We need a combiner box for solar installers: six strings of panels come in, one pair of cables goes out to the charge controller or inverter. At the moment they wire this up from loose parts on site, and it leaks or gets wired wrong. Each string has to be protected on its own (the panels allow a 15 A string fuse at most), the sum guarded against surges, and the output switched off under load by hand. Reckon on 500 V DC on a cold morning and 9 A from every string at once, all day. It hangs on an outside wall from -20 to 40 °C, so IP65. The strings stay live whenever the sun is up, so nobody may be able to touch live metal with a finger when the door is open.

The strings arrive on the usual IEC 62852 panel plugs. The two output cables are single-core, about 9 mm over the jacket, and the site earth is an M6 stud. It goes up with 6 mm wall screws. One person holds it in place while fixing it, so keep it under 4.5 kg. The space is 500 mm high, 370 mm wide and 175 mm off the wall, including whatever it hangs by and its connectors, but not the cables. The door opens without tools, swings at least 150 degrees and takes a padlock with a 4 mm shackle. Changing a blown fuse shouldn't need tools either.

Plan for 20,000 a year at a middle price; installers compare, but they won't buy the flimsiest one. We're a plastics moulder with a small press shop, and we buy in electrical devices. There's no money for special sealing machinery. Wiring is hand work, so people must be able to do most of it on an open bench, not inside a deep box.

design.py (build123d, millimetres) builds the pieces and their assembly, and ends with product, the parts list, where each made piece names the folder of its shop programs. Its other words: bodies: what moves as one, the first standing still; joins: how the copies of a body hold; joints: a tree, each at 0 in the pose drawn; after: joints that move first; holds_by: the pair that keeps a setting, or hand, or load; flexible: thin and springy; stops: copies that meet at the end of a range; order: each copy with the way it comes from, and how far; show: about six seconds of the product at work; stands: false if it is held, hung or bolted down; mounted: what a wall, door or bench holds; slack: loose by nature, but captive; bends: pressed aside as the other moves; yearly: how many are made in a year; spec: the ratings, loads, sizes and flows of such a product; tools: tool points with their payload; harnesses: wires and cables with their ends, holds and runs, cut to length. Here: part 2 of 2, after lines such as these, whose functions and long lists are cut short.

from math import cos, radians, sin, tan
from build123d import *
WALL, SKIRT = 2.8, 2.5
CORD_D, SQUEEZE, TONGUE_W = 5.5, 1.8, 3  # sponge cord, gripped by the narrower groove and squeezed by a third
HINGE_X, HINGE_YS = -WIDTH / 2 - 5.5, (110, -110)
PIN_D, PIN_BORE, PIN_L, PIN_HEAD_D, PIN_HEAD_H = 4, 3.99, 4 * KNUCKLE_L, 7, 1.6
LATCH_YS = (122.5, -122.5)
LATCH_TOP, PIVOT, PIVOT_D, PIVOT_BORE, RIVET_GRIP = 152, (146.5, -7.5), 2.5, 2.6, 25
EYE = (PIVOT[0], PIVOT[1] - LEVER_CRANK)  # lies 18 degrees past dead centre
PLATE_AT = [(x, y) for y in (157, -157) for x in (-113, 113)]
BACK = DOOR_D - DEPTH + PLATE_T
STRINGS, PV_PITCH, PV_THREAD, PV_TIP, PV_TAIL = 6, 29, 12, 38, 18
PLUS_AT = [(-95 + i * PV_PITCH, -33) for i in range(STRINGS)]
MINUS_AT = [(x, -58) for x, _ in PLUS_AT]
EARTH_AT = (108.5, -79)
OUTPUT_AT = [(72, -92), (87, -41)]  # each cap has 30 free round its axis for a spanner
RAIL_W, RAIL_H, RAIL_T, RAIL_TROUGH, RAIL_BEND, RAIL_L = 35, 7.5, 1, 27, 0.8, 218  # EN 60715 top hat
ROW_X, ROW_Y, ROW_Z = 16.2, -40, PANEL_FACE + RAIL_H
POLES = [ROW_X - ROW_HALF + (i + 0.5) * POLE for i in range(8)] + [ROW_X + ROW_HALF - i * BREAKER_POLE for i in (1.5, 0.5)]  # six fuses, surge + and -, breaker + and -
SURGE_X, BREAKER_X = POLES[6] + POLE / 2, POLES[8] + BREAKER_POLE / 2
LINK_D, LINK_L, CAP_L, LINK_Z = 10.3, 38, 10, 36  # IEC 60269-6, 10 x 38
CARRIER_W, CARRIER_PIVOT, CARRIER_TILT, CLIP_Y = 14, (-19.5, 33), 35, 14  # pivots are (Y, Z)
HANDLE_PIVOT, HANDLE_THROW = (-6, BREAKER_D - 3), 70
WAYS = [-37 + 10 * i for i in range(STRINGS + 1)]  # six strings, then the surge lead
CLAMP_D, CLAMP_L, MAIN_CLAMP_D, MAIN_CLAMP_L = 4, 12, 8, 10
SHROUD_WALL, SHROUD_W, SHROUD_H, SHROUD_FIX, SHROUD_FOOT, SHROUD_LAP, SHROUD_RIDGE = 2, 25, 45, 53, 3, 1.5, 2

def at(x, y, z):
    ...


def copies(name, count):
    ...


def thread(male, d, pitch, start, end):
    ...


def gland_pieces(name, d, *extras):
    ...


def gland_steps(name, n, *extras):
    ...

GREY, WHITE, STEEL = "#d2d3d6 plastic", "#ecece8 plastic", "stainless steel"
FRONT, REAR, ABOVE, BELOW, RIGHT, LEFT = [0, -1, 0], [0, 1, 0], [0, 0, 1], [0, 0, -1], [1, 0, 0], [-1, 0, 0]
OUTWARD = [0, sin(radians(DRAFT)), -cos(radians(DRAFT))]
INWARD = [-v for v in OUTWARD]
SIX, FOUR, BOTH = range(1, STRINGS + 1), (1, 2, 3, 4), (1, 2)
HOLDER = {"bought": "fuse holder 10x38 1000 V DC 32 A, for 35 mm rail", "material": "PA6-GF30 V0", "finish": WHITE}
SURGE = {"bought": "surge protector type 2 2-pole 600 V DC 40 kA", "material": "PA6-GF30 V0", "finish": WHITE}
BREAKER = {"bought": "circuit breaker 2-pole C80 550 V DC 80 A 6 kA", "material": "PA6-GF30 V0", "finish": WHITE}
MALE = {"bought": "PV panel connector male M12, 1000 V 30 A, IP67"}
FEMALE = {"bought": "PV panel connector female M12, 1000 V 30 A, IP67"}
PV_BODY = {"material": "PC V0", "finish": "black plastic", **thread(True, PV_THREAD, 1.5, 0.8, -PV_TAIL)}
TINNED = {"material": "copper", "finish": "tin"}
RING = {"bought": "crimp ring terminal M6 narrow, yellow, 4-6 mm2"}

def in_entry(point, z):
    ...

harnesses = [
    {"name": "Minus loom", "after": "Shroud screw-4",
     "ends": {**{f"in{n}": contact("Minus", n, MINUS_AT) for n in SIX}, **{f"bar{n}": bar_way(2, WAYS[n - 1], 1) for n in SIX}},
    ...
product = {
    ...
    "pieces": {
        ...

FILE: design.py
        "Latch loop": {"folder": "latch_loop", "material": "stainless spring steel 301", "finish": STEEL, "flexible": True},
        "Wall plate": {"folder": "wall_plate", "material": "steel DC01", "finish": "zinc steel"},
        "Panel": {"folder": "panel", "material": "galvanised steel DX51D", "finish": "zinc steel"},
        "Rail": {"folder": "rail", "material": "steel DC01", "finish": "zinc steel"},
        "Busbar": {"folder": "busbar", "material": "brass C360", "finish": "tin"},
        "Bar shroud": {"folder": "bar_shroud", "material": "PA6-GF30 V0", "finish": WHITE},
        "Bar spacer": {"folder": "bar_spacer", "material": "PA6-GF30 V0", "finish": WHITE},
        "Gasket": {"bought": f"closed-cell EPDM sponge cord {CORD_D} mm, by the metre", "material": "foam", "finish": "black rubber", "grams": 12},
        "Latch rivet": {"bought": f"RIVET {PIVOT_D}x{RIVET_GRIP}", "material": "stainless steel 304", "finish": STEEL},
        "Plate screw": {"bought": "TAPPING 4.8x16", "material": "stainless steel 304", "finish": STEEL},
        "Plate washer": {"bought": "DIN137 M5", "material": "stainless spring steel 301", "finish": STEEL},
        "Panel nut": {"bought": "CLINCH M4"},
        "Panel screw": {"bought": "TAPPING 4.8x16"},
        "Rail screw": {"bought": "ISO7045 M4x6"},
        "Shroud screw": {"bought": "ISO7045 M4x8"},
        "Clamp screw": {"bought": f"ISO7045 M{CLAMP_D}x{CLAMP_L}"},
        "Main clamp screw": {"bought": f"ISO4026 M{MAIN_CLAMP_D}x{MAIN_CLAMP_L}", "finish": "zinc steel"},
        "Earth stud": {"bought": "STUD M5x12"},
        "Earth washer": {"bought": "conical spring washer M5, JIS B 1251, 5.3 x 10 x 0.8", "material": "spring steel", "finish": "zinc steel"},
        "Earth nut": {"bought": "ISO4032 M5"},
        "Fuse holder": {**HOLDER, "grams": 40},
        "Fuse carrier": {**HOLDER, "finish": GREY, "grams": 6},
        "Fuse link": {"bought": "fuse link 10x38 gPV 15 A 1000 V DC", "material": "ceramic", "finish": "white ceramic", "grams": 8},
        "Surge protector": {**SURGE, "grams": 90},
        "Surge cartridge": {**SURGE, "finish": "#c8322a plastic", "grams": 50},
        "Breaker": {**BREAKER, "grams": 400},
        "Breaker handle": {**BREAKER, "finish": "#1f56b5 plastic", "grams": 5},
        "End stop": {"bought": "screw end clamp for 35 mm rail", "material": "PA6 V0", "finish": "grey plastic", "grams": 10},
        "Plus connector": {**MALE, **PV_BODY},
        "Minus connector": {**FEMALE, **PV_BODY},
        "Connector washer": {"bought": "sealing washer 12 x 16 x 1", "material": "rubber EPDM", "finish": "black rubber"},
        "Connector nut": {"bought": "nylon nut M12 x 1.5", "material": "PA6", "finish": "black plastic", **thread(False, PV_THREAD, 1.5, -WALL, -WALL - 8)},
        **gland_pieces("Output gland", 20, " plug"),
        **gland_pieces("Earth gland", 12),
        "Earth ring": {**RING, **TINNED},
        "Earth sleeve": {**RING, "material": "PVC", "finish": "#e8b410 plastic"},
    },
    "bodies": {
        "box": ["Base-1"],
        "door": ["Door-1", "Gasket-1"],
        "handle": ["Breaker handle-1"],
        **{f"lever {n}": [f"Latch lever-{n}"] for n in BOTH},
        **{f"loop {n}": [f"Latch loop-{n}"] for n in BOTH},
        **{f"plate {n}": [f"Wall plate-{n}"] for n in FOUR},
        **{f"fuse {n}": [f"Fuse carrier-{n}", f"Fuse link-{n}"] for n in SIX},
    },
    "joins": [
        ["Gasket-1", "Door-1", "press"],
        *[[copy, "Panel-1", "press"] for copy in ("Earth stud-1", *copies("Panel nut", 6))],
        *[[f"Hinge pin-{n}", "Base-1", "press"] for n in BOTH],
        *[[f"Latch seat-{n}", "Base-1", "snap"] for n in BOTH],
        *[[f"End stop-{n}", "Rail-1", "clamp"] for n in BOTH],
        *[[f"Fuse link-{n}", f"Fuse carrier-{n}", "rests"] for n in SIX],  # when shut, the holder's sprung clips grip it too
    ],
    "joints": [
        *[{"name": f"lever {n}", "type": "hinge", "on": "box", "moves": f"lever {n}", "at": at(PIVOT[0], y, PIVOT[1]), "axis": BELOW, "range": [0, 142],
           "after": {f"loop {n}": 130}, "holds_by": [f"Latch loop-{n}", "Door-1"]} for n, y in zip(BOTH, LATCH_YS)],
        *[{"name": f"loop {n}", "type": "hinge", "on": f"lever {n}", "moves": f"loop {n}", "at": at(EYE[0], y, EYE[1]), "axis": ABOVE, "slack": True}
          for n, y in zip(BOTH, LATCH_YS)],
        # The door swings free once unlatched. It meets the base at 228, and a flat wall at about 200.
        {"name": "door", "type": "hinge", "on": "box", "moves": "door", "at": at(HINGE_X, 0, 0), "axis": BELOW, "range": [0, 228],
         "after": {"lever 1": 90, "lever 2": 90, "loop 1": 130, "loop 2": 130}, "holds_by": ["Latch loop-1", "Door-1"]},
        # A plate is turned once, with its screw slackened, and clamped again.
        *[{"name": f"plate {n}", "type": "hinge", "on": "box", "moves": f"plate {n}", "at": at(x, y, BACK), "axis": REAR if x * y < 0 else FRONT,
           "holds_by": [f"Plate screw-{n}", f"Wall plate-{n}"]} for n, (x, y) in zip(FOUR, PLATE_AT)],
        {"name": "breaker", "type": "hinge", "on": "box", "moves": "handle", "at": at(BREAKER_X, ROW_Y + HANDLE_PIVOT[0], ROW_Z + HANDLE_PIVOT[1]), "axis": RIGHT,
         "range": [0, HANDLE_THROW], "holds_by": ["Breaker handle-1", "Breaker-1"]},
        *[{"name": f"fuse {n}", "type": "hinge", "on": "box", "moves": f"fuse {n}", "at": at(x, ROW_Y + CARRIER_PIVOT[0], ROW_Z + CARRIER_PIVOT[1]), "axis": RIGHT,
           "range": [0, CARRIER_TILT], "holds_by": [f"Fuse carrier-{n}", f"Fuse holder-{n}"]} for n, x in zip(SIX, POLES)],
    ],
    "bends": [["Gasket-1", "Base-1"]],  # the tongue sinks into the sponge as the door shuts
    "stops": [
        {"joint": "door", "at": 0, "between": ["Door-1", "Base-1"]},
        *[{"joint": f"lever {n}", "at": 0, "between": [f"Latch lever-{n}", f"Latch seat-{n}"]} for n in BOTH],
        *[{"joint": f"fuse {n}", "at": CARRIER_TILT, "between": [f"Fuse carrier-{n}", f"Fuse holder-{n}"]} for n in SIX],
    ],
    "order": [
        {"put": ["Base-1"]},
        # Seat and lever are riveted on the bench, and snap into the base as one
        *[step for n in BOTH for step in (
            {"group": f"latch {n}", "steps": [
                {"put": [f"Latch seat-{n}"]},
                {"put": [f"Latch lever-{n}"], "from": RIGHT, "travel": 15},
                {"put": [f"Latch rivet-{n}"], "from": ABOVE, "travel": 35}]},
            {"put": [f"@latch {n}"], "from": REAR, "travel": 40})],
        {"put": copies("Wall plate", 4), "from": REAR, "travel": 15},
        {"put": copies("Plate washer", 4), "from": REAR, "travel": 10},
        {"put": copies("Plate screw", 4), "from": REAR, "travel": 20},
        {"group": "panel", "steps": [
            {"put": ["Panel-1"]},
            {"put": ["Earth stud-1", *copies("Panel nut", 6)], "from": REAR, "travel": 15},
            {"put": ["Rail-1"], "from": FRONT, "travel": 15},
            {"put": copies("Rail screw", 2), "from": FRONT, "travel": 15},
            # The devices come whole and snap on from the front, and each link is dropped into its tilted carrier; put together and slid on here
            {"put": ["End stop-1"], "from": RIGHT, "travel": RAIL_L + 5},
            *[step for n in SIX for step in (
                {"group": f"holder {n}", "steps": [
                    {"put": [f"Fuse carrier-{n}"]},
                    {"put": [f"Fuse link-{n}"], "from": ABOVE, "travel": 45},
                    {"put": [f"Fuse holder-{n}"], "from": REAR, "travel": 40}]},
                {"put": [f"@holder {n}"], "from": RIGHT, "travel": RAIL_L})],
            {"put": ["Surge protector-1", "Surge cartridge-1"], "from": RIGHT, "travel": 105},
            {"put": ["Surge cartridge-2"], "from": FRONT, "travel": 25},
            {"put": ["Breaker-1", "Breaker handle-1"], "from": RIGHT, "travel": 70},
            {"put": ["End stop-2"], "from": RIGHT, "travel": 20},
            # Each bar comes with its main lead, which it feeds into the breaker as it slides down the panel. The thin links follow, still on the bench.
            # The clamp screws are only started here, and tightened on the wires through the hood; drawn tight
            *[step for n in BOTH for step in (
                {"group": f"bar {n}", "steps": [
                    {"put": [f"Busbar-{n}"]},
                    {"put": [*copies("Clamp screw", n * len(WAYS))[-len(WAYS):], f"Main clamp screw-{n}"], "from": FRONT, "travel": 15},
                    {"put": [f"Bar shroud-{n}"], "from": FRONT, "travel": SHROUD_H},
                    {"put": [f"Bar spacer-{n}"], "from": REAR, "travel": 20}]},
                {"put": [f"@bar {n}"], "from": ABOVE, "travel": 60},
                {"put": copies("Shroud screw", 2 * n)[-2:], "from": FRONT, "travel": SHROUD_H})]]},
        {"put": ["@panel"], "from": FRONT, "travel": 130},
        {"put": copies("Panel screw", 4), "from": FRONT, "travel": 30},
        *gland_steps("Earth gland", 1),
        *gland_steps("Output gland", 1, " plug"),
        *gland_steps("Output gland", 2, " plug"),
        {"put": copies("Connector washer", 12), "from": OUTWARD, "travel": 10},
        {"put": copies("Minus connector", STRINGS) + copies("Plus connector", STRINGS), "from": OUTWARD, "travel": 25},
        {"put": copies("Connector nut", 12), "from": INWARD, "travel": 20},
        *[{"put": [f"Earth {part}-1"], "from": FRONT, "travel": 15} for part in ("washer", "nut")],
        {"put": ["Earth ring-1", "Earth sleeve-1"], "from": OUTWARD, "travel": 15},
        {"group": "door", "steps": [{"put": ["Door-1"]}, {"put": ["Gasket-1"], "from": REAR, "travel": 15}]},
        {"put": ["@door"], "from": FRONT, "travel": 30},
        *[{"put": [f"Hinge pin-{n}"], "from": way, "travel": PIN_L + 5} for n, way in zip(BOTH, (ABOVE, BELOW))],
        # Each loop is sprung into its raised lever, which is shut afterward; put on shut here
        {"put": copies("Latch loop", 2), "path": [[0, -4, 0], [20, 0, 0]]},
    ],
    "show": [
        {"move": {"plate 1": 180, "plate 2": 180, "plate 3": 90, "plate 4": 90}, "seconds": 0.7},  # the lower two sideways, where a driver passes the entries
        {"move": {"lever 1": 45, "lever 2": 45, "loop 1": 27, "loop 2": 27}, "seconds": 0.5},
        {"move": {"lever 1": 90, "lever 2": 90, "loop 1": 66, "loop 2": 66}, "seconds": 0.5},
        {"move": {"loop 1": 130, "loop 2": 130}, "seconds": 0.5},
        {"move": {"door": 130}, "seconds": 1.5},
        {"move": {"breaker": HANDLE_THROW}, "seconds": 0.6},
        {"move": {f"fuse {n}": CARRIER_TILT for n in SIX}, "seconds": 0.8},
        {"move": {f"fuse {n}": 0 for n in SIX}, "seconds": 0.8},
        {"move": {"breaker": 0}, "seconds": 0.6},
    ],
    "harnesses": harnesses,
    "spec": {
        "volts": 550, "amps": 63, "hz": 0, "ka": 6, "watts_lost": 25, "cooling": "AN", "ip": "IP65", "grams": 3500,
        "mates": [["Rail-1", "DIN rail"], ["Fuse holder-1", "DIN foot"], ["Surge protector-1", "DIN foot"], ["Breaker-1", "DIN foot"],
                  ["Fuse link-1", "fuse 10x38"], ["Fuse holder-1", "holder 10x38", at(POLES[0], ROW_Y, ROW_Z + LINK_Z), ABOVE],
                  ["Plus connector-1", "PV male", in_entry(PLUS_AT[0], PV_TIP), OUTWARD], ["Minus connector-1", "PV female", in_entry(MINUS_AT[0], 15), OUTWARD],
                  ["Base-1", "gland hole M20", in_entry(OUTPUT_AT[0], 0), OUTWARD], ["Base-1", "gland hole M12", in_entry(EARTH_AT, 0), OUTWARD],
                  ["Output gland-1", "gland M20"], ["Earth gland-1", "gland M12"], ["Earth ring-1", "lug M6"]],
        "swap": {"pull": [0, -sin(radians(CARRIER_TILT)), cos(radians(CARRIER_TILT))], "grip": "Fuse carrier-1", "release": "fuse 1", "live": False, "tools": False},
    },
    "stands": False,
    "mounted": copies("Wall plate", 4),
}
